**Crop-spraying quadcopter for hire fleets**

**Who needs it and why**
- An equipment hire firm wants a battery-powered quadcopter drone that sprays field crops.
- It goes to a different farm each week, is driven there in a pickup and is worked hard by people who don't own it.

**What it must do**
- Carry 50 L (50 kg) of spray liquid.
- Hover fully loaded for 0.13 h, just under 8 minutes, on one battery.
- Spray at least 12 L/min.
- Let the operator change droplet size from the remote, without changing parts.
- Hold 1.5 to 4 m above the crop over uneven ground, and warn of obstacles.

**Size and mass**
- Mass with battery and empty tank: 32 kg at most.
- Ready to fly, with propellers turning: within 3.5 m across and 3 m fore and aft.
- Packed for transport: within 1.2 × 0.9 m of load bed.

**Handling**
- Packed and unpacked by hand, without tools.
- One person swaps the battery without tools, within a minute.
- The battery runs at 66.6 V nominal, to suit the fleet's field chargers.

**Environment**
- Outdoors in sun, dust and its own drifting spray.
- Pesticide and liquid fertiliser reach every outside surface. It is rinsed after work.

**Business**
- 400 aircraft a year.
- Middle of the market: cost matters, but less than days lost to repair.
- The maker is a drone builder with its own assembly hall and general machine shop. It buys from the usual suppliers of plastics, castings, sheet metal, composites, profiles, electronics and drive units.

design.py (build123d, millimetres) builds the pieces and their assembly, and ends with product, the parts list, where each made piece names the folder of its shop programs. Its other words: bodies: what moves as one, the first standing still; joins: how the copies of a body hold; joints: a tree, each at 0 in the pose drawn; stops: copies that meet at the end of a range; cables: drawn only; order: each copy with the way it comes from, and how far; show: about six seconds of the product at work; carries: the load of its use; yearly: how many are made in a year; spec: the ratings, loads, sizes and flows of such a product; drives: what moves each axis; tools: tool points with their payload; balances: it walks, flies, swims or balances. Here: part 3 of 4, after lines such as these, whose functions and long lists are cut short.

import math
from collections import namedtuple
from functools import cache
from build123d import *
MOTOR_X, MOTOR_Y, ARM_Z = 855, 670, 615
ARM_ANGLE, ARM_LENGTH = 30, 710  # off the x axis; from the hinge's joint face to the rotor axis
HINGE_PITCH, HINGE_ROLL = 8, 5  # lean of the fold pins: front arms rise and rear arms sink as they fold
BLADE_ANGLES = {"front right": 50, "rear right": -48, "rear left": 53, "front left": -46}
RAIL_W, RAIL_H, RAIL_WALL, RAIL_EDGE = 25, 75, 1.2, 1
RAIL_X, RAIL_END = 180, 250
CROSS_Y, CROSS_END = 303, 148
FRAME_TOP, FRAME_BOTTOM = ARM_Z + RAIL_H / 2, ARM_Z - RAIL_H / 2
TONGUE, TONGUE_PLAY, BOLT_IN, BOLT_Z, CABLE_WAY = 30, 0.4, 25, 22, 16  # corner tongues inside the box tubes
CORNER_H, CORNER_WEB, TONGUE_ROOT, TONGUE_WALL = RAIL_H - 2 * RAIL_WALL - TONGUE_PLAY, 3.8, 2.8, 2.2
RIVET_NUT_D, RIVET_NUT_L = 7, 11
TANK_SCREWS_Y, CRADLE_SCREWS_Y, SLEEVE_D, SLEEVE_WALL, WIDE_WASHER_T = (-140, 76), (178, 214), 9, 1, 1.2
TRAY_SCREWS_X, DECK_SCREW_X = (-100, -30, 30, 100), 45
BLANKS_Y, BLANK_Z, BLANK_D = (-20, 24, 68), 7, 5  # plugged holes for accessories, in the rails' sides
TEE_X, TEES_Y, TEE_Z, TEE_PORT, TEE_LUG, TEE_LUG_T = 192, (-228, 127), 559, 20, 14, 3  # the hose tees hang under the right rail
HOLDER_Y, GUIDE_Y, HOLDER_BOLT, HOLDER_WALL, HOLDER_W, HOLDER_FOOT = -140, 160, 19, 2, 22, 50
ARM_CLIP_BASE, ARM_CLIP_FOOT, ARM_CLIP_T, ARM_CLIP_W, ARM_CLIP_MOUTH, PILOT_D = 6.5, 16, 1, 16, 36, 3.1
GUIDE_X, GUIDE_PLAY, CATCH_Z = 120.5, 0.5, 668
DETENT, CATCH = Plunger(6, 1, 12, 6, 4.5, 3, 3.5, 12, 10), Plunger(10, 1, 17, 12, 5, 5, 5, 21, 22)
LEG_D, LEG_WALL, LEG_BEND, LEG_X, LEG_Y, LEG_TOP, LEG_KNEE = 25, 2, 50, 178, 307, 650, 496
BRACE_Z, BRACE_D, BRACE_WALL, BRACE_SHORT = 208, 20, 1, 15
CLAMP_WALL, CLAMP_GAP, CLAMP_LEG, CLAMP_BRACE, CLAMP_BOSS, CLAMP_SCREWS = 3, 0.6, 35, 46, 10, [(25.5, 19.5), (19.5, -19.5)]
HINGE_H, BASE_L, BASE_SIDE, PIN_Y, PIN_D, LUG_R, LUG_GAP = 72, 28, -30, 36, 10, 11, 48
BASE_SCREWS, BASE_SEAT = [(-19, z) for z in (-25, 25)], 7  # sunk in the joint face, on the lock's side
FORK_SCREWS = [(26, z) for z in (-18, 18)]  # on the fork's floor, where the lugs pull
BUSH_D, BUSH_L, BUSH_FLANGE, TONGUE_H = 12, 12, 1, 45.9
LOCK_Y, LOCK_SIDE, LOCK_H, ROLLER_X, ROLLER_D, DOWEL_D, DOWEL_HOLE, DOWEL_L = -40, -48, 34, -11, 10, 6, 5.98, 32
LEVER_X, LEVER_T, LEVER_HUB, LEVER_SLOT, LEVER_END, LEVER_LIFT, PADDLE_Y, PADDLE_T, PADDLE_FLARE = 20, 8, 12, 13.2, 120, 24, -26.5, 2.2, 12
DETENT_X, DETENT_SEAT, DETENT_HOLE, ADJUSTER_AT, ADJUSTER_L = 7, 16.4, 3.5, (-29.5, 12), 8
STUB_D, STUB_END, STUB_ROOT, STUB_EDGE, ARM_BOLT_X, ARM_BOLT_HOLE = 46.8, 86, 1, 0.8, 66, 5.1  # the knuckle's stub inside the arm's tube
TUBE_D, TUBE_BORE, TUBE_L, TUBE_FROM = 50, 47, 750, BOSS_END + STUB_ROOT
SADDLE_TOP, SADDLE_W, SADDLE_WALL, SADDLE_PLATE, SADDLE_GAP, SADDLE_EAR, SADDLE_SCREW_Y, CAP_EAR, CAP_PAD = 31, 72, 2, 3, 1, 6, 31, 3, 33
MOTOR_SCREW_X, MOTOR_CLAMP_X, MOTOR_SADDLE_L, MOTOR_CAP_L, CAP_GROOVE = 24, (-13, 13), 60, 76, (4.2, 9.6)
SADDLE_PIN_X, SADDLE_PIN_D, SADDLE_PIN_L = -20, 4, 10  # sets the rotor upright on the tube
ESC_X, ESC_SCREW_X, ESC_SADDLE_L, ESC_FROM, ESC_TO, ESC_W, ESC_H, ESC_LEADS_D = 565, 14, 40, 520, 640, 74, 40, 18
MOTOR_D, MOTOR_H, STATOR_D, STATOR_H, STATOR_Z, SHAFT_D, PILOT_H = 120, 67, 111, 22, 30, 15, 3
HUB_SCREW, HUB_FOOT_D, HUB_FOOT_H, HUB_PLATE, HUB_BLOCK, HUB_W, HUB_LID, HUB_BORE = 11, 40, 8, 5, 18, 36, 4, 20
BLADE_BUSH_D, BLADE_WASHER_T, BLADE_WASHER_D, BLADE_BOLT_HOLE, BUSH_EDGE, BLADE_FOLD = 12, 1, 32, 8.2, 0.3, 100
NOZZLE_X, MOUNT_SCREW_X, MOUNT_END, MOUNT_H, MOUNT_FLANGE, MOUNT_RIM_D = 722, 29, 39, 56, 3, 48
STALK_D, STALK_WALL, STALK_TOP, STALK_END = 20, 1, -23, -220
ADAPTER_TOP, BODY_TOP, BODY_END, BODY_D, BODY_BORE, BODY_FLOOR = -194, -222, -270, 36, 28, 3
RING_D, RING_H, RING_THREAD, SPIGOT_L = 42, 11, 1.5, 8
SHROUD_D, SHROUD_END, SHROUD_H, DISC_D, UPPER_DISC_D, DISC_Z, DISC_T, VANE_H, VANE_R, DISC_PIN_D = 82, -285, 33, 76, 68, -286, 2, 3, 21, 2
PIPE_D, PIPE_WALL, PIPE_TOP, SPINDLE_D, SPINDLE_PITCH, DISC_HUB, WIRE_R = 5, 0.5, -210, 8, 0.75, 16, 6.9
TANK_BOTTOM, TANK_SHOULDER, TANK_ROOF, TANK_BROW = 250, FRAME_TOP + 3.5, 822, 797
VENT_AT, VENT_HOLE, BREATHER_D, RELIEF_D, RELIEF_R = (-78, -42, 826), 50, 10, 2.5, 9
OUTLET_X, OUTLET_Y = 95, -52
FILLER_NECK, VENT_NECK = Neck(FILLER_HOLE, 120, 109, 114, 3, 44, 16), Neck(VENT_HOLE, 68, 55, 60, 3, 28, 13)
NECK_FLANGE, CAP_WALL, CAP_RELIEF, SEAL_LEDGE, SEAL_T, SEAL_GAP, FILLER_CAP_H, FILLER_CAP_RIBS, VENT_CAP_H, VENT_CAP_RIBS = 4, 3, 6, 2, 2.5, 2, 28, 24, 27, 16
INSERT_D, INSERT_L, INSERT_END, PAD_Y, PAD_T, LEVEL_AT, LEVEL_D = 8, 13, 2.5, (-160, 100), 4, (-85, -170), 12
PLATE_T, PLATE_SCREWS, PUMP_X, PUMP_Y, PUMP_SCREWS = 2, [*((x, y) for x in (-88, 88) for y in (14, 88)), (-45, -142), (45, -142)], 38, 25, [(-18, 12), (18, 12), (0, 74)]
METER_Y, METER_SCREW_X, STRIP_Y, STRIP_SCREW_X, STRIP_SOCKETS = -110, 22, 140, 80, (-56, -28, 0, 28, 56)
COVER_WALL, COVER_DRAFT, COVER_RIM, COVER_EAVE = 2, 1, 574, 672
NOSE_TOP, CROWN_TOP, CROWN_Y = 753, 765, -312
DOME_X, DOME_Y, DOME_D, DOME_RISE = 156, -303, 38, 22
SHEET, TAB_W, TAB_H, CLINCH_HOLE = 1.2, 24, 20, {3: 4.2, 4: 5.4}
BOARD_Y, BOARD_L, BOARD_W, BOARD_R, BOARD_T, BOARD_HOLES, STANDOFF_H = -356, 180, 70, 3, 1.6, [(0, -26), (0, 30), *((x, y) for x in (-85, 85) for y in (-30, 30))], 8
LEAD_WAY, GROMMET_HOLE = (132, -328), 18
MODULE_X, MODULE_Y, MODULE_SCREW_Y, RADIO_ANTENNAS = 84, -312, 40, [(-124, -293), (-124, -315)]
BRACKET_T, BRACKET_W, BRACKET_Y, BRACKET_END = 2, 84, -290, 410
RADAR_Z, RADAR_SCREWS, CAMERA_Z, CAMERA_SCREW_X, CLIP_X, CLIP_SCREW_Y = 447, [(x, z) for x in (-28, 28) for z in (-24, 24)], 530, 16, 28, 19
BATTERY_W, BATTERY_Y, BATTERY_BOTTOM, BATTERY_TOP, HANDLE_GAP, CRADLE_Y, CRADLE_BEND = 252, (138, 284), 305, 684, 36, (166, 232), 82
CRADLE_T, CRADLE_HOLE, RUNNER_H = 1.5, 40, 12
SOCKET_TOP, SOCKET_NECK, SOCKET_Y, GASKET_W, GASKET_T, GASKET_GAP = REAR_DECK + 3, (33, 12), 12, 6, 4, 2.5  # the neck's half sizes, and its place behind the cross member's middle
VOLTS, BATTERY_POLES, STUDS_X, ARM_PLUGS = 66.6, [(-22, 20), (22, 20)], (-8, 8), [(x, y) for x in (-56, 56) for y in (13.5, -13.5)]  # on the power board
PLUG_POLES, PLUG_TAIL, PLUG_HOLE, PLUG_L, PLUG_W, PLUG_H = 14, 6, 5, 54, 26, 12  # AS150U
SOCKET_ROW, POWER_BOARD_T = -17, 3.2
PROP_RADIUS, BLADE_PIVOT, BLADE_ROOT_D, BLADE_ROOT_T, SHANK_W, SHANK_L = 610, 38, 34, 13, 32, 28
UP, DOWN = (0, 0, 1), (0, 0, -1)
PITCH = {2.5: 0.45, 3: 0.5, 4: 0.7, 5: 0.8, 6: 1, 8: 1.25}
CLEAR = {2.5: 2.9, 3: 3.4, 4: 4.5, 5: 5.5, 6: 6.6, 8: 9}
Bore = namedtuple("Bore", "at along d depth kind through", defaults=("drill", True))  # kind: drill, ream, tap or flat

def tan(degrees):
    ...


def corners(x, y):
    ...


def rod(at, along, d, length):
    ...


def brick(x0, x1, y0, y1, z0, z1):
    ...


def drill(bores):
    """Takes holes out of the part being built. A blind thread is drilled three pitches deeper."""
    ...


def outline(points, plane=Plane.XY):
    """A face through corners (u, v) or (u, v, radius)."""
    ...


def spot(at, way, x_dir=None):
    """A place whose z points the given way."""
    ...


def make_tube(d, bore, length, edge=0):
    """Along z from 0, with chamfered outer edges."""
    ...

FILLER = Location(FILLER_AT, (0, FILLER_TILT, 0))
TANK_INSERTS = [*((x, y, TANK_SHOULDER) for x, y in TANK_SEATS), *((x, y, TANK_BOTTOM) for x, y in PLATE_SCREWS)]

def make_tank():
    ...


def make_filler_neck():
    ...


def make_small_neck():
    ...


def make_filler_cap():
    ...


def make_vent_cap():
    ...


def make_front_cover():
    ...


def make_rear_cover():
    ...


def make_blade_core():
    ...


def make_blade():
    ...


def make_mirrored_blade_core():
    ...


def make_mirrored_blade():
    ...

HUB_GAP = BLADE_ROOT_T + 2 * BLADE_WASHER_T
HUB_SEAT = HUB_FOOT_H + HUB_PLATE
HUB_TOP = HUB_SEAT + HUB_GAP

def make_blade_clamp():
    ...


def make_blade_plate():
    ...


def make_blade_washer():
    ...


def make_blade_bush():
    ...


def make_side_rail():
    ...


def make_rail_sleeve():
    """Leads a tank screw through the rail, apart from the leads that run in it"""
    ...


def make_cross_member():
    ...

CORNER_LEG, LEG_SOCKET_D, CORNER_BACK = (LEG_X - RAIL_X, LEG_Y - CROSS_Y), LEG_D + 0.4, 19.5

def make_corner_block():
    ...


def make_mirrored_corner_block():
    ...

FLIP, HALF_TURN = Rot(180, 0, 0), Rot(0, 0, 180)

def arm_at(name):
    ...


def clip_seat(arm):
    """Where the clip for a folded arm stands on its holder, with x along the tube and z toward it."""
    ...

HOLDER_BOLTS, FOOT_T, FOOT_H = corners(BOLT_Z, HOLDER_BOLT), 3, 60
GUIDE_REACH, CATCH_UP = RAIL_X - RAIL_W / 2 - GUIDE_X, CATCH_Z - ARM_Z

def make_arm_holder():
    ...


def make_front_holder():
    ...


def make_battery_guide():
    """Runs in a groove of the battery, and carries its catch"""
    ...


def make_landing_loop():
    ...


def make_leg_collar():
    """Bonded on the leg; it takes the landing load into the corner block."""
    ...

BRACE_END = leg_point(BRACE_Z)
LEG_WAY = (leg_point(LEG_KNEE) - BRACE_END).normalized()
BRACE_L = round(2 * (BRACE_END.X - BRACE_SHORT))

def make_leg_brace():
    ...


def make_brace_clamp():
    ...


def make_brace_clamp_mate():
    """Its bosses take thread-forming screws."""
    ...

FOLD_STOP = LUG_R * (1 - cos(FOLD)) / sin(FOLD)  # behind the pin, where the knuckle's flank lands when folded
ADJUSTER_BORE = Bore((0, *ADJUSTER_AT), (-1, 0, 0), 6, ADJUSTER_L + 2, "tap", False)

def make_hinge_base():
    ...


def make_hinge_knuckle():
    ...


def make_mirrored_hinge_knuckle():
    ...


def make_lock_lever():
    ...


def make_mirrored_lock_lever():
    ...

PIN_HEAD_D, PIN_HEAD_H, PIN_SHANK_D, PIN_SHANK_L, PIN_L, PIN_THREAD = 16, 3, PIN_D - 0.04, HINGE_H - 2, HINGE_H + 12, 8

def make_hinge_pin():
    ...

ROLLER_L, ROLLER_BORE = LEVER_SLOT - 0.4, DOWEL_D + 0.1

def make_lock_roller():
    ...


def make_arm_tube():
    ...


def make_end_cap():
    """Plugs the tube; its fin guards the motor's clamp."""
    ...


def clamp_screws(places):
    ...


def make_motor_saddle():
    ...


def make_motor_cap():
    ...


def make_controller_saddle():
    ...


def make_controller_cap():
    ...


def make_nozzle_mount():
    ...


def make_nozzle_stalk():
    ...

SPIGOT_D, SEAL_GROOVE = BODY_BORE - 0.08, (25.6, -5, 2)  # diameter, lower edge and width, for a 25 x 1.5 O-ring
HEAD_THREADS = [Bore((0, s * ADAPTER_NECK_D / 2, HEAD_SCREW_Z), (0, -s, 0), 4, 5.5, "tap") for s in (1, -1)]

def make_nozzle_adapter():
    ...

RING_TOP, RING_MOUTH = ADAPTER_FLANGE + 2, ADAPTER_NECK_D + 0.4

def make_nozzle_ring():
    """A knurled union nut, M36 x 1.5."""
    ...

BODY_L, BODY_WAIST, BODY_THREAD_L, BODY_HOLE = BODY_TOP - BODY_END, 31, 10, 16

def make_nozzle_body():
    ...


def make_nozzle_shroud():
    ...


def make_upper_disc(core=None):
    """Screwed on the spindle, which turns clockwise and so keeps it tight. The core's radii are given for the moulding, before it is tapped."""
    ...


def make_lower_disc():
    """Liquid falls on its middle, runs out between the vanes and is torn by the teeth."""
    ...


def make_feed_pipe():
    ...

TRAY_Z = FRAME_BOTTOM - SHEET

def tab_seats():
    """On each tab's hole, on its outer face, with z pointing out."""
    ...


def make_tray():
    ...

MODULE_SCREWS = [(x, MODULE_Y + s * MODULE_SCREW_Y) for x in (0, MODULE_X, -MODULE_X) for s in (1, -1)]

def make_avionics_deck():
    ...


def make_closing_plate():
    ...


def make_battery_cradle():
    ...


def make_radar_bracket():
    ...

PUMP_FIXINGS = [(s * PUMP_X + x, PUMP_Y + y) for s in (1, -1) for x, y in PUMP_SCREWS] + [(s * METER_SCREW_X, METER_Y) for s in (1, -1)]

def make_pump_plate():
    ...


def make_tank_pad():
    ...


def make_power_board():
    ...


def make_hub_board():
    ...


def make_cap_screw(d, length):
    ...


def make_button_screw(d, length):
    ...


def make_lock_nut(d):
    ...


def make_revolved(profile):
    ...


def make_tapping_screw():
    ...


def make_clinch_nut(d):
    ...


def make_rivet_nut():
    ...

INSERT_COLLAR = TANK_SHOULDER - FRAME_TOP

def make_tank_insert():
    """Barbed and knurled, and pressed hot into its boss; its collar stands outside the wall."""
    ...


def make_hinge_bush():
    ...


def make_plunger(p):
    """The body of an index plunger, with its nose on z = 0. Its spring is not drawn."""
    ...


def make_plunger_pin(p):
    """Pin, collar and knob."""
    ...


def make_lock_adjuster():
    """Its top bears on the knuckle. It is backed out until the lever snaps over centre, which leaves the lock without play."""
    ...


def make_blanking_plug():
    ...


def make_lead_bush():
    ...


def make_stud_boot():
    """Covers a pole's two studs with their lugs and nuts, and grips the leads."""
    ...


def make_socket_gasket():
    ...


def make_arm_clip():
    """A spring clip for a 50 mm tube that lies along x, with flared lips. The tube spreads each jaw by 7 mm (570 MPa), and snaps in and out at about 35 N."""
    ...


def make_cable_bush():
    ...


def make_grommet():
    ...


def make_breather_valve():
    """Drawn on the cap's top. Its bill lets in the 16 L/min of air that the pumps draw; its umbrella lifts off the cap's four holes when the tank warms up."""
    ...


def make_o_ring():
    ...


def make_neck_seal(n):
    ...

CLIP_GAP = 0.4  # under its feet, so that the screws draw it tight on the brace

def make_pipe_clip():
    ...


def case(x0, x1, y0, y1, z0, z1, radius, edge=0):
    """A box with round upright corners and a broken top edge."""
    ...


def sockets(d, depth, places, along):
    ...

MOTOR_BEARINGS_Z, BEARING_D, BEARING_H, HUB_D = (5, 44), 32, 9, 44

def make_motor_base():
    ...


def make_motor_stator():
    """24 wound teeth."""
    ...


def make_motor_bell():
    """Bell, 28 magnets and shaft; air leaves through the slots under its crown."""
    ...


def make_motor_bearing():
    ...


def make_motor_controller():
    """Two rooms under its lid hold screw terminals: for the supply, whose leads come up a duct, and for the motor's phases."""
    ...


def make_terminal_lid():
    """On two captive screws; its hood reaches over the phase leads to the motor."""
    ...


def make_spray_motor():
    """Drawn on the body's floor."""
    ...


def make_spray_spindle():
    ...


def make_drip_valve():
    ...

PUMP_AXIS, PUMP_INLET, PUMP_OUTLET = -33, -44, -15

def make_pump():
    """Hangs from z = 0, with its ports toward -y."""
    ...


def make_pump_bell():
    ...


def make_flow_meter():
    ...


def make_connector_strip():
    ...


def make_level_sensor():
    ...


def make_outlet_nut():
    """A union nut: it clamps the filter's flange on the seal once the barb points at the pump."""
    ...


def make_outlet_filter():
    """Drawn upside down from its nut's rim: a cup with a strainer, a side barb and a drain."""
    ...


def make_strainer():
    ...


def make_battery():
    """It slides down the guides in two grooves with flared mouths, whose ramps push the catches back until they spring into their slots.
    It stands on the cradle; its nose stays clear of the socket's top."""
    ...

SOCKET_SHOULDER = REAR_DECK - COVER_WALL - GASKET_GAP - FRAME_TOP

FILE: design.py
def make_battery_socket():
    """Drawn on the cross member's top. Its neck stands through the cover, its shoulder carries the gasket, and the leads leave under its overhang."""
    high, (w, deep) = SOCKET_TOP - FRAME_TOP, SOCKET_NECK
    with BuildPart() as socket:
        add(case(-56, 56, -11, 12, 0, 4, 5))
        add(case(-w - GASKET_W, w + GASKET_W, -10, 40, 0, SOCKET_SHOULDER, 2))
        add(case(-w, w, SOCKET_Y - deep, SOCKET_Y + deep, SOCKET_SHOULDER, high, 4, 1))
        for x in range(-27, 28, 6):
            add(brick(x - 0.6, x + 0.6, SOCKET_Y - 5, SOCKET_Y + 5, high - 1, high + 12))
        drill([Bore((s * DECK_SCREW_X, 0, 4), DOWN, CLEAR[5], 4) for s in (1, -1)])
    return socket.part


def make_power_plug():
    """An AS150U pair, mated; the half on the board starts at x = 0."""
    w = PLUG_W / 2
    with BuildPart() as plug:
        extrude(outline([(-w, 0), (w, 0), (w, PLUG_H - 3), (w - 3, PLUG_H), (-w, PLUG_H)], Plane.YZ), PLUG_L, dir=(1, 0, 0))
        for x in (28, 40, 43, 46):
            add(brick(x, x + 1, -w, w, PLUG_H - 0.6, PLUG_H), mode=Mode.SUBTRACT)
    return plug.part


def make_hose_tee():
    """Drawn where its bores meet: the run lies along y, the branch points to -x. It hangs by a lug beside the run."""
    lug, top = RAIL_X - TEE_X, FRAME_BOTTOM - TEE_Z
    with BuildPart() as tee:
        add(brick(-1.5, 1.5, 0, TEE_PORT - 1, 0, top))
        add(case(lug - 7, 1.5, TEE_LUG - 7, TEE_LUG + 6, top - TEE_LUG_T, top, 1))
        for d, mode in ((13, Mode.ADD), (8, Mode.SUBTRACT)):
            add(rod((0, -TEE_PORT, 0), (0, 1, 0), d, 2 * TEE_PORT), mode=mode)
            add(rod((0, 0, 0), (-1, 0, 0), d - 0.1, TEE_PORT), mode=mode)
        drill([Bore((lug, TEE_LUG, top), DOWN, CLEAR[5], TEE_LUG_T)])
    return tee.part


def make_module(half, high):
    """A finned electronics case with an ear at each end."""
    with BuildPart() as module:
        add(case(-half, half, -34, 34, 0, high, 4, 2))
        add(case(-7, 7, -MODULE_SCREW_Y - 5, MODULE_SCREW_Y + 5, 0, 3, 4))
        for y in (-26, -20, 20, 26):
            add(brick(-half - 1, half + 1, y - 1.5, y + 1.5, high - 3, high + 1), mode=Mode.SUBTRACT)
        drill([Bore((0, s * MODULE_SCREW_Y, 3), DOWN, CLEAR[3], 3) for s in (1, -1)])
    return module.part


CONTROLLER_H = 26


def make_satellite_antenna():
    return make_revolved([(0, 0), (14, 0), (14, 3), (4, 5), (4, 51), (20, 54), (20, 63), (14, 68), (0, 68)])


def make_helix_antenna():
    return make_revolved([(0, 0), (12, 0), (12, 24), (9, 28), (9, 80), (6, 83), (0, 83)])


def make_radio_antenna():
    return make_revolved([(0, 0), (7, 0), (7, 3), (4, 5), (4, 12), (3, 50, 2), (0, 50)])


RADAR_THREADS = sockets(4, 7, [(x, 0, z) for x, z in RADAR_SCREWS], (0, -1, 0))
CAMERA_THREADS = sockets(4, 7, [(s * CAMERA_SCREW_X, 0, 0) for s in (1, -1)], (0, -1, 0))
HEIGHT_THREADS = sockets(4, 8, [(x, y, 0) for x, y in corners(CLIP_X, CLIP_SCREW_Y)], DOWN)


def make_obstacle_radar():
    with BuildPart() as radar:
        add(Rot(90, 0, 0) * case(-68, 68, -50, 50, 0, 44, 14))
        for side in (1, -1):
            add(Rot(90, 0, 0) * case(side * 34.5 - 32.5, side * 34.5 + 32.5, -48, 48, 43, 72, 13, 6))
        drill(RADAR_THREADS)
    return radar.part


def make_camera():
    with BuildPart() as camera:
        add(Rot(90, 0, 0) * case(-34, 34, -22, 22, 0, 52, 6))
        add(Rot(90, 0, 0) * case(-72, 72, -25, 25, 50, 98, 20, 4))
        add(rod((0, -97, 0), (0, -1, 0), 36, 9))
        add(rod((0, -107, 0), (0, 1, 0), 24, 4), mode=Mode.SUBTRACT)
        for side in (1, -1):  # lamps
            add(rod((side * 46, -99, 0), (0, 1, 0), 26, 4), mode=Mode.SUBTRACT)
        drill(CAMERA_THREADS)
    return camera.part


def make_height_radar():
    with BuildPart() as radar:
        add(Rot(180, 0, 0) * case(-42, 42, -36, 36, 0, 44, 16, 9))
        drill(HEIGHT_THREADS)
    return radar.part


# ================================================================ Places

ARMS = [arm_at(name) for name in BLADE_ANGLES]
ENDS = [Location(), HALF_TURN]  # front, rear
SIDES = (1, -1)


def axis_of(place, letter="z"):
    return getattr(Plane(place), letter + "_dir")


def rotor(arm):
    """On the motor's foot, turned with the propeller."""
    return Location((arm.tube * Pos(ARM_LENGTH, 0, SADDLE_TOP)).position, (0, 0, BLADE_ANGLES[arm.name]))


def hub(arm):
    return rotor(arm) * Pos(0, 0, MOTOR_H)


def pivots(arm):
    return [hub(arm) * turn * Pos(BLADE_PIVOT, 0, HUB_SEAT) for turn in ENDS]


def nozzle(arm, z):
    return arm.tube * Pos(NOZZLE_X, 0, z)


def pin(arm, x=0, y=PIN_Y):
    """On a hinge's upright axis, with z up."""
    return arm.hinge * Pos(x, y, 0) * arm.upright


def detent(arm):
    """On the nose of the lever's safety pin, with z toward its knob."""
    return arm.hinge * spot((DETENT_X, LOCK_Y, 0), (0, 0, arm.hand)) * Pos(0, 0, DETENT_SEAT - DETENT.length)


def corner(arm):
    turn = {"rear right": (0, 0, 0), "front right": (180, 0, 0), "rear left": (0, 180, 0), "front left": (0, 0, 180)}[arm.name]
    return Location((arm.hand * RAIL_X, math.copysign(CROSS_Y, arm.tube.position.Y), ARM_Z), turn)


def tee(side):
    """Where the front brace meets a leg."""
    leg = Vector(side * LEG_WAY.X, -LEG_WAY.Y, LEG_WAY.Z)
    return spot((side * BRACE_END.X, -BRACE_END.Y, BRACE_Z), Vector(-side, 0, 0).cross(leg), (-side, 0, 0))


def tank_neck(n, place):
    return place * Pos(0, 0, n.height)


TEES = [end * tee(side) for end in ENDS for side in SIDES]
RAILS = [Pos(side * RAIL_X, 0, ARM_Z) for side in SIDES]
HOLDERS, FRONT_HOLDERS, GUIDES = ([Pos(side * (RAIL_X + face * RAIL_W / 2), y, ARM_Z) * ENDS[side != face] * Rot(90, 0, 0) for side in SIDES] for y, face in ((HOLDER_Y, 1), (GUIDE_Y, 1), (GUIDE_Y, -1)))
TRAYS = [end * Pos(0, 0, TRAY_Z) for end in ENDS]
BOARDS = [tray * Pos(0, BOARD_Y, STANDOFF_H) for tray in TRAYS]
DECK_TOP = FRAME_TOP + SHEET
SMALL_NECKS = [Pos(VENT_AT), *(Pos(side * OUTLET_X, OUTLET_Y, TANK_BOTTOM) * FLIP for side in SIDES)]
OUTLETS = [neck * Pos(0, 0, VENT_NECK.height - VENT_NECK.screwed) * Rot(0, 0, turn) for neck, turn in zip(SMALL_NECKS[1:], (-140, -40))]
PLATE_Z = TANK_BOTTOM - INSERT_COLLAR - PLATE_T
PUMPS = [Pos(side * PUMP_X, PUMP_Y, PLATE_Z) for side in SIDES]
CATCHES = [spot((side * GUIDE_X, GUIDE_Y, CATCH_Z), (side, 0, 0)) for side in SIDES]
HEIGHT_RADAR = Pos(0, -BRACE_END.Y, BRACE_Z - BRACE_D / 2)
UPRIGHT_Y = BRACKET_Y + BRACKET_T
BRACKET_SEAT = {x: BRACKET_T * (abs(x) < BRACKET_W / 2) for x in TRAY_SCREWS_X}
RAIL_BOLTS = [spot((side * (RAIL_X + RAIL_W / 2), y, ARM_Z + z), (side, 0, 0)) for side in SIDES for y in (RAIL_END - BOLT_IN, BOLT_IN - RAIL_END) for z in (BOLT_Z, -BOLT_Z)]
CROSS_BOLTS = [end * spot((side * (CROSS_END - BOLT_IN), RAIL_W / 2 - CROSS_Y, ARM_Z + z), (0, 1, 0)) for end in ENDS for side in SIDES for z in (BOLT_Z, -BOLT_Z)]
HOLDER_SEATS = [holder * spot((0, y, z), (1, 0, 0)) for on_rail in zip(HOLDERS, FRONT_HOLDERS, GUIDES) for holder in on_rail for y, z in HOLDER_BOLTS]
UNDER_RAILS = {name: [Pos(s * RAIL_X, y, FRAME_BOTTOM) * FLIP for s in sides for y in places]
               for name, sides, places in (("tank", SIDES, TANK_SCREWS_Y), ("cradle", SIDES, CRADLE_SCREWS_Y), ("tees", [1], [y + TEE_LUG for y in TEES_Y]))}


def each(*places):
    """Places for every arm, arm by arm; a function gives one place or a list."""
    found = [place(arm) for arm in ARMS for place in places]
    return [at for group in found for at in (group if isinstance(group, list) else [group])]


def handed(test, place):
    return [at for arm in ARMS if test(arm) for at in (lambda found: found if isinstance(found, list) else [found])(place(arm))]


def knuckle(arm):
    return arm.hinge * Rot(0, -arm.hand * HINGE_PITCH, 0)


def blades(arm):
    return [at * Pos(0, 0, HUB_GAP / 2) for at in pivots(arm)]


AT = {
    "Side rail": RAILS,
    "Cross member": [end * Location((0, -CROSS_Y, ARM_Z), (0, 0, 90)) for end in ENDS],
    "Right corner block": handed(lambda a: a.hand > 0, corner),
    "Left corner block": handed(lambda a: a.hand < 0, corner),
    "Frame bolt": CROSS_BOLTS + RAIL_BOLTS,
    "Frame nut": [at * Pos(0, 0, -RAIL_W) * FLIP for at in CROSS_BOLTS + RAIL_BOLTS],
    "Cross member rivet nut": [end * at for end in ENDS for at in [*(Pos(x, -CROSS_Y, FRAME_BOTTOM) * FLIP for x in TRAY_SCREWS_X), *(Pos(s * DECK_SCREW_X, -CROSS_Y, FRAME_TOP) for s in SIDES)]],
    "Rail rivet nut": UNDER_RAILS["cradle"],
    "Tee rivet nut": UNDER_RAILS["tees"],
    "Rail sleeve": [at * FLIP for at in UNDER_RAILS["tank"]],
    "Blanking plug": [spot((s * (RAIL_X + RAIL_W / 2), y, ARM_Z + BLANK_Z), (s, 0, 0)) for s in SIDES for y in BLANKS_Y],
    "Holder rivet nut": HOLDER_SEATS,
    "Cable bush": each(lambda a: corner(a) * spot((0, RAIL_END - CROSS_Y - TONGUE, 0), (0, 1, 0))),
    "Arm holder": HOLDERS,
    "Front holder": FRONT_HOLDERS,
    "Battery guide": GUIDES,
    "Holder screw": [at * Pos(0, 0, FOOT_T) for at in HOLDER_SEATS],
    "Arm clip": each(clip_seat),
    "Arm clip screw": each(lambda a: clip_seat(a) * Pos(0, 0, ARM_CLIP_T)),
    "Landing loop": ENDS,
    "Leg collar": [end * Pos(LEG_X, s * LEG_Y, ARM_Z - CORNER_H / 2) * FLIP for end in ENDS for s in SIDES],
    "Leg bolt": [end * spot((LEG_X, s * (CROSS_Y + CORNER_BACK), ARM_Z + z), (0, s, 0)) for end in ENDS for s in SIDES for z in (BOLT_Z, -BOLT_Z)],
    "Leg brace": [end * spot((-BRACE_L / 2, -BRACE_END.Y, BRACE_Z), (1, 0, 0)) for end in ENDS],
    "Brace clamp": TEES,
    "Brace clamp mate": [at * FLIP for at in TEES],
    "Clamp screw": [at * Pos(x, y, CLAMP_WALL + CLAMP_GAP / 2) for at in TEES for x, y in CLAMP_SCREWS],
    "Height radar": [HEIGHT_RADAR],
    "Pipe clip": [HEIGHT_RADAR * Pos(s * CLIP_X, 0, BRACE_D / 2) for s in SIDES],
    "Clip screw": [HEIGHT_RADAR * Pos(x, y, 1 + CLIP_GAP) for x, y in corners(CLIP_X, CLIP_SCREW_Y)],

    "Front hinge base": handed(lambda a: "front" in a.name, lambda a: a.hinge),
    "Rear hinge base": handed(lambda a: "rear" in a.name, lambda a: a.hinge),
    "Base screw": each(lambda a: [a.hinge * spot((x, y, z), (1, 0, 0)) for x, screws in ((BASE_SEAT - BASE_L, BASE_SCREWS), (-FOLD_STOP, FORK_SCREWS)) for y, z in screws]),
    **{f"{arm.name.capitalize()} knuckle": [knuckle(arm)] for arm in ARMS},
    "Hinge bush": each(lambda a: [pin(a) * turn * Pos(0, 0, TONGUE_H / 2) for turn in (Location(), FLIP)]),
    "Hinge pin": each(lambda a: pin(a) * Pos(0, 0, HINGE_H / 2)),
    "Hinge washer": each(lambda a: pin(a) * FLIP * Pos(0, 0, HINGE_H / 2)),
    "Hinge nut": each(lambda a: pin(a) * FLIP * Pos(0, 0, HINGE_H / 2 + 1.6)),
    "Lock roller": each(lambda a: pin(a, ROLLER_X, LOCK_Y) * Pos(0, 0, -ROLLER_L / 2)),
    "Roller dowel": each(lambda a: pin(a, ROLLER_X, LOCK_Y) * Pos(0, 0, -DOWEL_L / 2)),
    "Right lock lever": handed(lambda a: a.hand > 0, lambda a: a.hinge),
    "Left lock lever": handed(lambda a: a.hand < 0, lambda a: a.hinge),
    "Lever dowel": each(lambda a: pin(a, LEVER_X, LOCK_Y) * Pos(0, 0, a.side * a.hand * LEVER_X * tan(HINGE_PITCH) - DOWEL_L / 2)),
    "Lock adjuster": each(lambda a: a.hinge * spot(ADJUSTER_BORE.at, (1, 0, 0))),
    "Detent plunger": each(detent),
    "Detent pin": each(detent),
    "Lever wave washer": each(lambda a: [pin(a, LEVER_X, LOCK_Y) * turn * Pos(0, 0, LEVER_HUB / 2 + 0.05) for turn in (Location(), FLIP)]),

    "Arm tube": each(lambda a: a.tube),
    "Arm bolt": each(lambda a: a.tube * Pos(ARM_BOLT_X, 0, TUBE_D / 2)),
    "Arm nut": each(lambda a: a.tube * Pos(ARM_BOLT_X, 0, -TUBE_D / 2) * FLIP),
    "End cap": each(lambda a: a.tube * spot((TUBE_FROM + TUBE_L, 0, 0), (1, 0, 0), DOWN)),
    "Motor saddle": each(lambda a: a.tube * Pos(ARM_LENGTH, 0, 0)),
    "Saddle pin": each(lambda a: a.tube * Pos(ARM_LENGTH + SADDLE_PIN_X, 0, SADDLE_TOP - SADDLE_PIN_L)),
    "Motor cap": each(lambda a: a.tube * Pos(ARM_LENGTH, 0, 0)),
    "Controller saddle": each(lambda a: a.tube * Pos(ESC_X, 0, 0)),
    "Controller cap": each(lambda a: a.tube * Pos(ESC_X, 0, 0)),
    "Cap screw": each(lambda a: [a.tube * Pos(x, y, -SADDLE_GAP / 2 - CAP_EAR) * FLIP for x, y in clamp_screws([ESC_X, *(ARM_LENGTH + u for u in MOTOR_CLAMP_X)])]),
    "Motor screw": each(lambda a: [a.tube * Pos(ARM_LENGTH + x, y, SADDLE_TOP - SADDLE_PLATE) * FLIP for x, y in corners(MOTOR_SCREW_X, SADDLE_SCREW_Y)]),
    "Controller screw": each(lambda a: [a.tube * Pos(ESC_X + x, y, SADDLE_TOP - SADDLE_PLATE) * FLIP for x, y in corners(ESC_SCREW_X, SADDLE_SCREW_Y)]),
    "Motor controller": each(lambda a: a.tube * Pos(ESC_X, 0, SADDLE_TOP)),
    "Lead bush": each(lambda a: a.tube * Pos(ESC_X, 0, SADDLE_TOP) * FLIP),
    "Terminal lid": each(lambda a: a.tube * Pos(ESC_X, 0, SADDLE_TOP)),
    "Motor base": each(lambda a: a.tube * Pos(ARM_LENGTH, 0, SADDLE_TOP)),
    "Motor stator": each(lambda a: a.tube * Pos(ARM_LENGTH, 0, SADDLE_TOP)),
    "Motor bearing": each(lambda a: [a.tube * Pos(ARM_LENGTH, 0, SADDLE_TOP + z) for z in MOTOR_BEARINGS_Z]),
    "Motor bell": each(rotor),
    "Blade clamp": each(hub),
    "Blade plate": each(lambda a: hub(a) * Pos(0, 0, HUB_TOP)),
    "Hub screw": each(lambda a: [hub(a) * Pos(x, y, HUB_TOP + HUB_LID) for x, y in corners(HUB_SCREW, HUB_SCREW)]),
    "Blade bush": each(pivots),
    "Blade washer": each(lambda a: [at * Pos(0, 0, z) for at in pivots(a) for z in (0, HUB_GAP - BLADE_WASHER_T)]),
    "Blade bolt": each(lambda a: [at * Pos(0, 0, HUB_GAP + HUB_LID) for at in pivots(a)]),
    "Blade nut": each(lambda a: [at * Pos(0, 0, -HUB_PLATE) * FLIP for at in pivots(a)]),
    "Anticlockwise propeller blade": handed(lambda a: a.spin > 0, blades),
    "Clockwise propeller blade": handed(lambda a: a.spin < 0, blades),
    "Anticlockwise blade core": handed(lambda a: a.spin > 0, blades),
    "Clockwise blade core": handed(lambda a: a.spin < 0, blades),

    "Nozzle mount": each(lambda a: nozzle(a, -CAP_PAD) * FLIP),
    "Mount screw": each(lambda a: [nozzle(a, -CAP_PAD) * FLIP * Pos(s * MOUNT_SCREW_X, 0, MOUNT_FLANGE) for s in SIDES]),
    "Nozzle stalk": each(lambda a: nozzle(a, STALK_END)),
    "Nozzle adapter": each(lambda a: nozzle(a, BODY_TOP)),

    "Head screw": each(lambda a: [nozzle(a, BODY_TOP) * spot(b.at, -Vector(b.along)) for b in HEAD_THREADS]),
    "Nozzle seal": each(lambda a: nozzle(a, BODY_TOP + SEAL_GROOVE[1] + SEAL_GROOVE[2] / 2)),
    "Nozzle ring": each(lambda a: nozzle(a, BODY_TOP)),
    "Nozzle body": each(lambda a: nozzle(a, BODY_TOP)),
    "Nozzle shroud": each(lambda a: nozzle(a, SHROUD_END)),
    "Spray motor": each(lambda a: nozzle(a, BODY_END + BODY_FLOOR)),
    "Spray spindle": each(lambda a: nozzle(a, BODY_END + BODY_FLOOR)),
    "Upper spray disc": each(lambda a: nozzle(a, DISC_Z)),
    "Lower spray disc": each(lambda a: nozzle(a, DISC_Z - VANE_H - DISC_T)),
    "Feed pipe": each(lambda a: nozzle(a, DISC_Z)),
    "Drip valve": each(lambda a: nozzle(a, PIPE_TOP)),

    "Tank": [Location()],
    "Filler neck": [FILLER],
    "Filler strainer": [tank_neck(FILLER_NECK, FILLER)],
    "Filler seal": [tank_neck(FILLER_NECK, FILLER) * Pos(0, 0, SEAL_GAP - SEAL_T)],
    "Filler cap": [tank_neck(FILLER_NECK, FILLER) * Pos(0, 0, SEAL_GAP + CAP_WALL - FILLER_CAP_H)],
    "Small neck": SMALL_NECKS,
    "Small seal": [tank_neck(VENT_NECK, at) * Pos(0, 0, SEAL_GAP - SEAL_T) for at in SMALL_NECKS],
    "Vent cap": [tank_neck(VENT_NECK, SMALL_NECKS[0]) * Pos(0, 0, SEAL_GAP + CAP_WALL - VENT_CAP_H)],
    "Breather valve": [tank_neck(VENT_NECK, SMALL_NECKS[0]) * Pos(0, 0, SEAL_GAP + CAP_WALL)],
    "Outlet filter": OUTLETS,
    "Outlet nut": OUTLETS,
    "Level sensor": [Pos(*LEVEL_AT, TANK_BOTTOM)],
    "Tank insert": [Pos(at) * FLIP for at in TANK_INSERTS],
    "Tank pad": [Pos(side * RAIL_X, 0, FRAME_TOP) for side in SIDES],
    "Tank washer": UNDER_RAILS["tank"],
    "Tank screw": [at * Pos(0, 0, WIDE_WASHER_T) for at in UNDER_RAILS["tank"]],
    "Pump plate": [Pos(0, 0, PLATE_Z)],
    "Plate screw": [Pos(x, y, PLATE_Z) * FLIP for x, y in PLATE_SCREWS],
    "Pump": PUMPS,
    "Pump bell": [at * spot((0, 0, PUMP_AXIS), (0, 1, 0)) for at in PUMPS],
    "Flow meter": [Pos(0, METER_Y, PLATE_Z)],
    "Connector strip": [Pos(0, STRIP_Y, PLATE_Z + PLATE_T)],
    "Pump screw": [*(Pos(x, y, PLATE_Z + PLATE_T) for x, y in PUMP_FIXINGS), *(Pos(s * STRIP_SCREW_X, STRIP_Y, PLATE_Z) * FLIP for s in SIDES)],

    "Front cover": ENDS[:1],
    "Rear cover": ENDS[1:],
    "Cover screw": [end * at * Pos(0, 0, COVER_WALL) for end in ENDS for at in tab_seats()],
    "Tray": TRAYS,
    "Tab nut": [end * at * Pos(0, 0, -SHEET) * FLIP for end in ENDS for at in tab_seats()],
    "Standoff": [tray * Pos(x, BOARD_Y + y, 0) for tray in TRAYS for x, y in BOARD_HOLES],
    "Grommet": [tray * Pos(*LEAD_WAY, 0) for tray in TRAYS],
    "Tray screw": [tray * Pos(x, -CROSS_Y, -BRACKET_SEAT[x] * (tray is TRAYS[0])) * FLIP for tray in TRAYS for x in TRAY_SCREWS_X],
    "Hub board": BOARDS[:1],
    "Power board": BOARDS[1:],
    "Power plug": [BOARDS[1] * Location((x, y, POWER_BOARD_T), (0, 0, 0 if x > 0 else 180)) for x, y in ARM_PLUGS],
    "Stud boot": [BOARDS[1] * Pos(x, y, POWER_BOARD_T) for x, y in BATTERY_POLES],
    "Board screw": [board * Pos(x, y, t) for board, t in zip(BOARDS, (BOARD_T, POWER_BOARD_T)) for x, y in BOARD_HOLES],
    "Hose tee": [Pos(TEE_X, y, TEE_Z) for y in TEES_Y],
    "Tee screw": [at * Pos(0, 0, TEE_LUG_T) for at in UNDER_RAILS["tees"]],
    "Avionics deck": [Pos(0, 0, FRAME_TOP)],
    "Closing plate": [Pos(0, 0, FRAME_TOP), Pos(0, 0, FRAME_TOP + SHEET) * Rot(0, 180, 0)],
    "Deck nut": [Pos(x, y, FRAME_TOP) * FLIP for x, y in MODULE_SCREWS],
    "Deck screw": [Pos(s * DECK_SCREW_X, -CROSS_Y, DECK_TOP) for s in SIDES],
    "Flight controller": [Pos(0, MODULE_Y, DECK_TOP)],
    "Radio": [Pos(-MODULE_X, MODULE_Y, DECK_TOP)],
    "Satellite receiver": [Pos(MODULE_X, MODULE_Y, DECK_TOP)],
    "Module screw": [Pos(x, y, DECK_TOP + 3) for x, y in MODULE_SCREWS],
    "Satellite antenna": [Pos(0, CROWN_Y, DECK_TOP + CONTROLLER_H)],
    "Helix antenna": [Pos(s * DOME_X, DOME_Y, DECK_TOP) for s in SIDES],
    "Radio antenna": [Pos(x, y, DECK_TOP) for x, y in RADIO_ANTENNAS],
    "Radar bracket": [Pos(0, 0, TRAY_Z - BRACKET_T)],
    "Obstacle radar": [Pos(0, UPRIGHT_Y, RADAR_Z)],
    "Camera": [Pos(0, UPRIGHT_Y, CAMERA_Z)],
    "Sensor screw": [spot((x, UPRIGHT_Y + BRACKET_T, z), (0, 1, 0)) for x, z in [*((u, RADAR_Z + v) for u, v in RADAR_SCREWS), *((s * CAMERA_SCREW_X, CAMERA_Z) for s in SIDES)]],

    "Battery": [Location()],
    "Battery cradle": [Pos(0, 0, BATTERY_BOTTOM - CRADLE_T)],
    "Cradle washer": [at * Pos(0, 0, CRADLE_T) for at in UNDER_RAILS["cradle"]],
    "Cradle screw": [at * Pos(0, 0, CRADLE_T + WIDE_WASHER_T) for at in UNDER_RAILS["cradle"]],
    "Battery socket": [Pos(0, CROSS_Y, FRAME_TOP)],
    "Socket screw": [Pos(s * DECK_SCREW_X, CROSS_Y, FRAME_TOP + 4) for s in SIDES],
    "Socket gasket": [Pos(0, CROSS_Y + SOCKET_Y, FRAME_TOP + SOCKET_SHOULDER)],
    "Catch plunger": CATCHES,
    "Battery catch": CATCHES,
}


def placed(name, part):
    return [at * part for at in AT[name]]


if __name__ == "__main__":
    assembly = Compound(children=[
        *placed("Side rail", make_side_rail()),  # Side rail
        *placed("Cross member", make_cross_member()),  # Cross member
        *placed("Right corner block", make_corner_block()),  # Right corner block
        *placed("Left corner block", make_mirrored_corner_block()),  # Left corner block
        *placed("Frame bolt", make_button_screw(5, 35)),  # Frame bolt
        *placed("Frame nut", make_lock_nut(5)),  # Frame nut
        *placed("Cross member rivet nut", make_rivet_nut()),  # Cross member rivet nut
        *placed("Rail rivet nut", make_rivet_nut()),  # Rail rivet nut
        *placed("Holder rivet nut", make_rivet_nut()),  # Holder rivet nut
        *placed("Tee rivet nut", make_rivet_nut()),  # Tee rivet nut
        *placed("Rail sleeve", make_rail_sleeve()),  # Rail sleeve
        *placed("Blanking plug", make_blanking_plug()),  # Blanking plug
        *placed("Cable bush", make_cable_bush()),  # Cable bush
        *placed("Arm holder", make_arm_holder()),  # Arm holder
        *placed("Front holder", make_front_holder()),  # Front holder
        *placed("Battery guide", make_battery_guide()),  # Battery guide
        *placed("Holder screw", make_button_screw(5, 12)),  # Holder screw
        *placed("Arm clip", make_arm_clip()),  # Arm clip
        *placed("Arm clip screw", make_tapping_screw()),  # Arm clip screw
        *placed("Landing loop", make_landing_loop()),  # Landing loop
        *placed("Leg collar", make_leg_collar()),  # Leg collar
        *placed("Leg bolt", make_button_screw(5, 35)),  # Leg bolt
        *placed("Leg brace", make_leg_brace()),  # Leg brace
        *placed("Brace clamp", make_brace_clamp()),  # Brace clamp
        *placed("Brace clamp mate", make_brace_clamp_mate()),  # Brace clamp mate
        *placed("Clamp screw", make_tapping_screw()),  # Clamp screw
        *placed("Height radar", make_height_radar()),  # Height radar
        *placed("Pipe clip", make_pipe_clip()),  # Pipe clip
        *placed("Clip screw", make_button_screw(4, 8)),  # Clip screw
        *placed("Front hinge base", make_hinge_base()),  # Front hinge base
        *placed("Rear hinge base", make_hinge_base()),  # Rear hinge base
        *placed("Base screw", make_cap_screw(6, 20)),  # Base screw
        *placed("Front right knuckle", make_hinge_knuckle()),  # Front right knuckle
        *placed("Rear right knuckle", make_hinge_knuckle()),  # Rear right knuckle
        *placed("Rear left knuckle", make_mirrored_hinge_knuckle()),  # Rear left knuckle
        *placed("Front left knuckle", make_mirrored_hinge_knuckle()),  # Front left knuckle
        *placed("Hinge bush", make_hinge_bush()),  # Hinge bush
        *placed("Hinge pin", make_hinge_pin()),  # Hinge pin
        *placed("Hinge washer", make_tube(16, 8.4, 1.6)),  # Hinge washer
        *placed("Hinge nut", make_lock_nut(8)),  # Hinge nut
        *placed("Lock roller", make_lock_roller()),  # Lock roller
        *placed("Roller dowel", make_tube(DOWEL_D, 0, DOWEL_L, 0.6)),  # Roller dowel
        *placed("Right lock lever", make_lock_lever()),  # Right lock lever
        *placed("Left lock lever", make_mirrored_lock_lever()),  # Left lock lever
        *placed("Lever dowel", make_tube(DOWEL_D, 0, DOWEL_L, 0.6)),  # Lever dowel
        *placed("Lever wave washer", make_tube(12, 6.4, 0.5)),  # Lever wave washer
        *placed("Lock adjuster", make_lock_adjuster()),  # Lock adjuster
        *placed("Detent plunger", make_plunger(DETENT)),  # Detent plunger
        *placed("Detent pin", make_plunger_pin(DETENT)),  # Detent pin
        *placed("Arm tube", make_arm_tube()),  # Arm tube
        *placed("Arm bolt", make_cap_screw(5, 60)),  # Arm bolt
        *placed("Arm nut", make_lock_nut(5)),  # Arm nut
        *placed("End cap", make_end_cap()),  # End cap
        *placed("Motor saddle", make_motor_saddle()),  # Motor saddle
        *placed("Saddle pin", make_tube(SADDLE_PIN_D, 0, SADDLE_PIN_L, 0.4)),  # Saddle pin
        *placed("Motor cap", make_motor_cap()),  # Motor cap
        *placed("Controller saddle", make_controller_saddle()),  # Controller saddle
        *placed("Controller cap", make_controller_cap()),  # Controller cap
        *placed("Cap screw", make_cap_screw(4, 10)),  # Cap screw
        *placed("Motor screw", make_cap_screw(4, 10)),  # Motor screw
        *placed("Controller screw", make_cap_screw(4, 10)),  # Controller screw
        *placed("Motor controller", make_motor_controller()),  # Motor controller
        *placed("Lead bush", make_lead_bush()),  # Lead bush
        *placed("Terminal lid", make_terminal_lid()),  # Terminal lid
        *placed("Motor base", make_motor_base()),  # Motor base
        *placed("Motor stator", make_motor_stator()),  # Motor stator
        *placed("Motor bearing", make_motor_bearing()),  # Motor bearing
        *placed("Motor bell", make_motor_bell()),  # Motor bell
        *placed("Blade clamp", make_blade_clamp()),  # Blade clamp
        *placed("Blade plate", make_blade_plate()),  # Blade plate
        *placed("Hub screw", make_button_screw(5, 40)),  # Hub screw
        *placed("Blade bush", make_blade_bush()),  # Blade bush
        *placed("Blade washer", make_blade_washer()),  # Blade washer
        *placed("Blade bolt", make_button_screw(8, 35)),  # Blade bolt
        *placed("Blade nut", make_lock_nut(8)),  # Blade nut
        *placed("Anticlockwise propeller blade", make_blade()),  # Anticlockwise propeller blade
        *placed("Clockwise propeller blade", make_mirrored_blade()),  # Clockwise propeller blade
        *placed("Anticlockwise blade core", make_blade_core()),  # Anticlockwise blade core
        *placed("Clockwise blade core", make_mirrored_blade_core()),  # Clockwise blade core
        *placed("Nozzle mount", make_nozzle_mount()),  # Nozzle mount
        *placed("Mount screw", make_button_screw(4, 10)),  # Mount screw
        *placed("Nozzle stalk", make_nozzle_stalk()),  # Nozzle stalk
        *placed("Nozzle adapter", make_nozzle_adapter()),  # Nozzle adapter
        *placed("Head screw", make_button_screw(4, 6)),  # Head screw
        *placed("Nozzle seal", make_o_ring()),  # Nozzle seal
        *placed("Nozzle ring", make_nozzle_ring()),  # Nozzle ring
        *placed("Nozzle body", make_nozzle_body()),  # Nozzle body
        *placed("Nozzle shroud", make_nozzle_shroud()),  # Nozzle shroud
        *placed("Spray motor", make_spray_motor()),  # Spray motor
        *placed("Spray spindle", make_spray_spindle()),  # Spray spindle
        *placed("Upper spray disc", make_upper_disc()),  # Upper spray disc
        *placed("Lower spray disc", make_lower_disc()),  # Lower spray disc
        *placed("Feed pipe", make_feed_pipe()),  # Feed pipe
        *placed("Drip valve", make_drip_valve()),  # Drip valve
        *placed("Tank", make_tank()),  # Tank
        *placed("Filler neck", make_filler_neck()),  # Filler neck
        *placed("Filler strainer", make_strainer()),  # Filler strainer
        *placed("Filler seal", make_neck_seal(FILLER_NECK)),  # Filler seal
        *placed("Filler cap", make_filler_cap()),  # Filler cap
        *placed("Small neck", make_small_neck()),  # Small neck
        *placed("Small seal", make_neck_seal(VENT_NECK)),  # Small seal
        *placed("Vent cap", make_vent_cap()),  # Vent cap
        *placed("Breather valve", make_breather_valve()),  # Breather valve
        *placed("Outlet filter", make_outlet_filter()),  # Outlet filter
        *placed("Outlet nut", make_outlet_nut()),  # Outlet nut
        *placed("Level sensor", make_level_sensor()),  # Level sensor
        *placed("Tank insert", make_tank_insert()),  # Tank insert
        *placed("Tank pad", make_tank_pad()),  # Tank pad
        *placed("Tank washer", make_tube(15, 5.3, WIDE_WASHER_T)),  # Tank washer
        *placed("Tank screw", make_cap_screw(5, 90)),  # Tank screw
        *placed("Pump plate", make_pump_plate()),  # Pump plate
        *placed("Plate screw", make_button_screw(5, 12)),  # Plate screw
        *placed("Pump", make_pump()),  # Pump
        *placed("Pump bell", make_pump_bell()),  # Pump bell
        *placed("Flow meter", make_flow_meter()),  # Flow meter
        *placed("Connector strip", make_connector_strip()),  # Connector strip
        *placed("Pump screw", make_button_screw(4, 8)),  # Pump screw
        *placed("Front cover", make_front_cover()),  # Front cover
        *placed("Rear cover", make_rear_cover()),  # Rear cover
        *placed("Cover screw", make_button_screw(4, 8)),  # Cover screw
        *placed("Tray", make_tray()),  # Tray
        *placed("Tab nut", make_clinch_nut(4)),  # Tab nut
        *placed("Standoff", make_tube(CLINCH_HOLE[3], 3, STANDOFF_H)),  # Standoff
        *placed("Grommet", make_grommet()),  # Grommet
        *placed("Tray screw", make_button_screw(5, 12)),  # Tray screw
        *placed("Hub board", make_hub_board()),  # Hub board
        *placed("Power board", make_power_board()),  # Power board
        *placed("Power plug", make_power_plug()),  # Power plug
        *placed("Stud boot", make_stud_boot()),  # Stud boot
        *placed("Board screw", make_button_screw(3, 8)),  # Board screw
        *placed("Hose tee", make_hose_tee()),  # Hose tee
        *placed("Tee screw", make_button_screw(5, 12)),  # Tee screw
        *placed("Avionics deck", make_avionics_deck()),  # Avionics deck
        *placed("Closing plate", make_closing_plate()),  # Closing plate
        *placed("Deck nut", make_clinch_nut(3)),  # Deck nut
        *placed("Deck screw", make_button_screw(5, 12)),  # Deck screw
        *placed("Flight controller", make_module(36, CONTROLLER_H)),  # Flight controller
        *placed("Radio", make_module(30, 20)),  # Radio
        *placed("Satellite receiver", make_module(30, 20)),  # Satellite receiver
        *placed("Module screw", make_button_screw(3, 8)),  # Module screw
        *placed("Satellite antenna", make_satellite_antenna()),  # Satellite antenna
        *placed("Helix antenna", make_helix_antenna()),  # Helix antenna
        *placed("Radio antenna", make_radio_antenna()),  # Radio antenna
        *placed("Radar bracket", make_radar_bracket()),  # Radar bracket
        *placed("Obstacle radar", make_obstacle_radar()),  # Obstacle radar
        *placed("Camera", make_camera()),  # Camera
        *placed("Sensor screw", make_button_screw(4, 8)),  # Sensor screw
        *placed("Battery", make_battery()),  # Battery
        *placed("Battery cradle", make_battery_cradle()),  # Battery cradle
        *placed("Cradle washer", make_tube(15, 5.3, WIDE_WASHER_T)),  # Cradle washer
        *placed("Cradle screw", make_button_screw(5, 12)),  # Cradle screw
        *placed("Battery socket", make_battery_socket()),  # Battery socket
        *placed("Socket screw", make_button_screw(5, 12)),  # Socket screw
        *placed("Socket gasket", make_socket_gasket()),  # Socket gasket
        *placed("Catch plunger", make_plunger(CATCH)),  # Catch plunger
        *placed("Battery catch", make_plunger_pin(CATCH)),  # Battery catch
    ])


# ================================================================ Product

def xyz(point):
    return [round(v, 5) for v in (point.position if isinstance(point, Location) else point)]


def copies(name, part=0, parts=1):
    """The copies of a piece, or one of several equal shares of them."""
    share = len(AT[name]) // parts
    return [f"{name}-{k + 1}" for k in range(part * share, (part + 1) * share)]


KINDS = {"knuckle": lambda a: f"{a.name.capitalize()} knuckle", "base": lambda a: f"{a.name.split()[0].capitalize()} hinge base", "corner": lambda a: f"{a.name.split()[1].capitalize()} corner block",
         "lever": lambda a: f"{a.name.split()[1].capitalize()} lock lever", "blade": lambda a: ("Anticlockwise" if a.spin > 0 else "Clockwise") + " propeller blade",
         "core": lambda a: ("Anticlockwise" if a.spin > 0 else "Clockwise") + " blade core"}


def of(arm, *names):
    """An arm's copies of these pieces."""
    found = []
    for name in names:
        piece = KINDS.get(name, lambda a: name)
        alike = [a for a in ARMS if piece(a) == piece(arm)]
        found += copies(piece(arm), alike.index(arm), len(alike))
    return found


def one(arm, name):
    return of(arm, name)[0]


def place_of(copy):
    name, _, number = copy.rpartition("-")
    return AT[name][int(number) - 1]


def made(folder, material, finish, **more):
    return {"folder": folder, "material": material, "finish": finish, **more}


def bought(name, finish, material, grams, threads=(), **more):
    listed = [{"male": False, "d": b.d, "pitch": PITCH[b.d], "from": list(b.at), "to": xyz(Vector(b.at) + Vector(b.along) * b.depth)} for b in threads]
    return {"bought": name, "finish": finish, "material": material, "grams": grams, **({"threads": listed} if listed else {}), **more}


def thread(male, d, pitch, z0, z1):
    return [{"male": male, "d": d, "pitch": pitch, "from": [0, 0, z0], "to": [0, 0, z1]}]


def neck_thread(n):
    return thread(True, n.thread, n.pitch, n.height - n.screwed, n.height)


ALU, SHEET_ALU, NYLON = "aluminium 6061-T6", "aluminium 5052-H32", "PA6-GF30"
HARDENED, STAINLESS, TUBING, ACETAL, RUBBER, WETTED_RUBBER = "stainless steel 420", "stainless steel 303", "stainless steel 316", "acetal (POM)", "rubber EPDM", "rubber FKM"
BLACK, BRIGHT, PLASTIC, ORANGE, WHITE = "#26262a anodised", "aluminium", "black plastic", "#f5821a plastic", "#f2f1ee plastic"
MOTOR = "brushless outrunner motor 11122, 60 rpm/V, 18S, 6 kW, sensorless"
SPRAY_MOTOR = "sealed hollow-shaft brushless motor 28 x 37, 66 V 100 W, with driver and M8 x 0.75 nose"
PUMP = "diaphragm pump 8 L/min with brushless motor and driver, 66 V 60 W"
PLUNGER = "stainless spring index plunger M6 with 3 mm pin and knob"
CATCH_PLUNGER = "stainless spring index plunger M10 x 1 with 5 mm pin, knob and rest position"
CONTROLLER = "potted motor controller 18S 150 A with screw terminals and a sealed 66 V outlet fused at 3 A"
OUTLET = "tank outlet filter with union nut M60 x 3, drain and 9 mm barb"
RIVET_NUT = bought("flush aluminium blind rivet nut M5", BRIGHT, SHEET_ALU, 0.6, [Bore((0, 0, 0), DOWN, 5, RIVET_NUT_L)])
BLACK_A2 = {"finish": "blackened steel", "material": "stainless steel 304"}
# Machine screws that have no lock nut carry a nylon locking patch; liquid thread lock would crack the covers.
SCREWS = {"ISO7380 M5x35": ["Frame bolt", "Leg bolt"], "ISO7380 M5x40": ["Hub screw"], "ISO4762 M5x60": ["Arm bolt"], "ISO7380 M8x35": ["Blade bolt"],
          "ISO4762 M4x10": ["Cap screw", "Motor screw", "Controller screw"],
          "ISO7380 M5x12": ["Holder screw", "Tray screw", "Deck screw", "Cradle screw", "Socket screw", "Tee screw", "Plate screw"], "TAPPING 3.9x13": ["Clamp screw", "Arm clip screw"], "ISO7380 M4x10": ["Mount screw"],
          "ISO7380 M4x8": ["Clip screw", "Pump screw", "Cover screw", "Sensor screw"], "ISO7380 M3x8": ["Board screw", "Module screw"], "ISO7380 M4x6": ["Head screw"],
          "ISO7040 M5": ["Frame nut", "Arm nut"], "ISO7040 M8": ["Hinge nut", "Blade nut"], "ISO7089 M8": ["Hinge washer"], "ISO4762 M5x90": ["Tank screw"], "ISO4026 M6x8": ["Lock adjuster"], "ISO2338 4x10": ["Saddle pin"],
          "DIN137 M6": ["Lever wave washer"], "CLINCH M4": ["Tab nut"], "CLINCH M3": ["Deck nut"], "STANDOFF M3x8": ["Standoff"], "ORING 25x1.5": ["Nozzle seal"]}
PIECES = {
    "Side rail": made("side_rail", ALU, BLACK),
    "Cross member": made("cross_member", ALU, BLACK),
    "Right corner block": made("corner_block_right", ALU, BLACK),
    "Left corner block": made("corner_block_left", ALU, BLACK),
    "Arm holder": made("arm_holder", NYLON, PLASTIC),
    "Front holder": made("front_holder", NYLON, PLASTIC),
    "Battery guide": made("battery_guide", NYLON, PLASTIC, threads=[{"male": False, "d": CATCH.thread, "pitch": CATCH.pitch, "from": [GUIDE_REACH - CATCH.length, CATCH_UP, 0], "to": [GUIDE_REACH, CATCH_UP, 0]}]),
    "Rail sleeve": made("rail_sleeve", ALU, BLACK),
    "Landing loop": made("landing_loop", ALU, BLACK),
    "Leg collar": made("leg_collar", NYLON, PLASTIC),
    "Leg brace": made("leg_brace", ALU, BLACK),
    "Brace clamp": made("brace_clamp", NYLON, PLASTIC),
    "Brace clamp mate": made("brace_clamp_mate", NYLON, PLASTIC),
    "Front hinge base": made("hinge_base", ALU, BLACK),
    "Rear hinge base": made("hinge_base", ALU, BRIGHT),
    "Front right knuckle": made("knuckle_right", ALU, BLACK),
    "Rear right knuckle": made("knuckle_right", ALU, BRIGHT),
    "Front left knuckle": made("knuckle_left", ALU, BLACK),
    "Rear left knuckle": made("knuckle_left", ALU, BRIGHT),
    "Hinge pin": made("hinge_pin", HARDENED, "stainless steel", threads=thread(True, PIN_THREAD, PITCH[PIN_THREAD], -PIN_L, -HINGE_H)),
    "Lock roller": made("lock_roller", HARDENED, "stainless steel"),
    "Right lock lever": made("lock_lever_right", HARDENED, "stainless steel"),
    "Left lock lever": made("lock_lever_left", HARDENED, "stainless steel"),
    "End cap": made("end_cap", NYLON, PLASTIC),
    "Motor saddle": made("motor_saddle", ALU, BLACK),
    "Motor cap": made("motor_cap", ALU, BLACK),
    "Controller saddle": made("controller_saddle", ALU, BLACK),
    "Controller cap": made("controller_cap", ALU, BLACK),
    "Blade clamp": made("blade_clamp", ALU, BLACK),
    "Blade plate": made("blade_plate", ALU, BLACK),
    "Blade bush": made("blade_bush", STAINLESS, "stainless steel"),
    "Blade washer": made("blade_washer", ACETAL, PLASTIC),
    "Anticlockwise propeller blade": made("blade_anticlockwise", NYLON, "#3c3c3e plastic"),
    "Clockwise propeller blade": made("blade_clockwise", NYLON, "#3c3c3e plastic"),
    "Anticlockwise blade core": made("blade_core_anticlockwise", NYLON, "#3c3c3e plastic"),
    "Clockwise blade core": made("blade_core_clockwise", NYLON, "#3c3c3e plastic"),
    "Nozzle mount": made("nozzle_mount", NYLON, PLASTIC),
    "Nozzle stalk": made("nozzle_stalk", ALU, BLACK),
    "Nozzle adapter": made("nozzle_adapter", ALU, BLACK),
    "Nozzle ring": made("nozzle_ring", ALU, "#b8962e anodised", threads=thread(False, BODY_D, RING_THREAD, RING_TOP - RING_H, 0)),
    "Nozzle body": made("nozzle_body", ALU, BLACK, threads=thread(True, BODY_D, RING_THREAD, -BODY_THREAD_L, 0)),
    "Nozzle shroud": made("nozzle_shroud", NYLON, PLASTIC),
    "Upper spray disc": made("upper_disc", ACETAL, PLASTIC, threads=thread(False, SPINDLE_D, SPINDLE_PITCH, 0, DISC_HUB)),
    "Lower spray disc": made("lower_disc", ACETAL, PLASTIC),
    "Feed pipe": made("feed_pipe", TUBING, "stainless steel"),
    "Tank": made("tank", "HDPE", WHITE),  # a UV-stabilised grade, like its necks
    "Filler neck": made("filler_neck", "HDPE", WHITE, threads=neck_thread(FILLER_NECK)),
    "Small neck": made("small_neck", "HDPE", WHITE, threads=neck_thread(VENT_NECK)),
    "Filler cap": made("filler_cap", "PP", PLASTIC, threads=thread(False, FILLER_NECK.thread, FILLER_NECK.pitch, 1, FILLER_CAP_H - CAP_WALL - CAP_RELIEF)),
    "Vent cap": made("vent_cap", "PP", PLASTIC, threads=thread(False, VENT_NECK.thread, VENT_NECK.pitch, 1, VENT_CAP_H - CAP_WALL - CAP_RELIEF)),
    "Tank pad": made("tank_pad", RUBBER, "black rubber"),
    "Pump plate": made("pump_plate", SHEET_ALU, BLACK),
    "Front cover": made("front_cover", "ASA", ORANGE),
    "Rear cover": made("rear_cover", "ASA", ORANGE),
    "Tray": made("tray", SHEET_ALU, BLACK),
    "Avionics deck": made("avionics_deck", SHEET_ALU, BLACK),
    "Closing plate": made("closing_plate", SHEET_ALU, BLACK),
    "Radar bracket": made("radar_bracket", SHEET_ALU, BLACK),
    "Battery cradle": made("battery_cradle", SHEET_ALU, BLACK),
    "Hub board": made("hub_board", "FR4", "green plastic"),
    "Power board": made("power_board", "FR4", "green plastic"),
    **{name: {"bought": standard} | ({} if standard.startswith("ORING") else BLACK_A2) for standard, names in SCREWS.items() for name in names},
    "Base screw": {"bought": "ISO4762 M6x20", "finish": "blackened steel, zinc flake", "material": "bolt steel 23MnB4"},  # class 10.9, tightened to 9 N m
    **{name: bought("hardened stainless dowel pin ISO 8734, 6 x 32", "stainless steel", HARDENED, 7) for name in ("Roller dowel", "Lever dowel")},
    "Cross member rivet nut": RIVET_NUT,
    "Rail rivet nut": RIVET_NUT,
    "Holder rivet nut": RIVET_NUT,
    "Tee rivet nut": RIVET_NUT,
    **{name: bought("wide washer ISO 7093, 5.3 x 15 x 1.2", "stainless steel", "stainless steel 304", 1.5) for name in ("Tank washer", "Cradle washer")},
    "Blanking plug": bought("blanking plug 5 mm", "grey plastic", "PA6", 0.1),
    "Arm clip": bought("plastic-coated spring tool clip 50 mm", PLASTIC, "spring steel", 20, flexible=True),
    "Lead bush": bought("rubber cable bush 18 x 16 x 11", "black rubber", RUBBER, 0.7),
    "Stud boot": bought("terminal boot for two M8 studs and 16 mm2 leads", "black rubber", "silicone", 4.5),
    "Socket gasket": bought("self-adhesive closed-cell EPDM foam gasket 78 x 36 x 4", "black rubber", "foam", 0.7),
    "Cable bush": bought("rubber cable bush 16 x 14 x 33", "black rubber", RUBBER, 2),
    "Tank insert": bought("blind barbed heat-set insert M5 with collar", "stainless steel", "stainless steel 316", 5, [Bore((0, 0, INSERT_COLLAR), DOWN, 5, INSERT_COLLAR + INSERT_L - 2)]),
    "Catch plunger": {**bought(CATCH_PLUNGER, "stainless steel", STAINLESS, 11), "threads": thread(True, CATCH.thread, CATCH.pitch, 0, CATCH.length)},
    "Battery catch": bought(CATCH_PLUNGER, PLASTIC, STAINLESS, 9),
    "Hinge bush": bought("flanged bronze bush 10 x 12 x 12", "bronze", "phosphor bronze", 5),
    "Detent plunger": {**bought(PLUNGER, "stainless steel", STAINLESS, 2.5), "threads": thread(True, DETENT.thread, DETENT.pitch, 0, DETENT.length)},
    "Detent pin": bought(PLUNGER, PLASTIC, STAINLESS, 2.5),
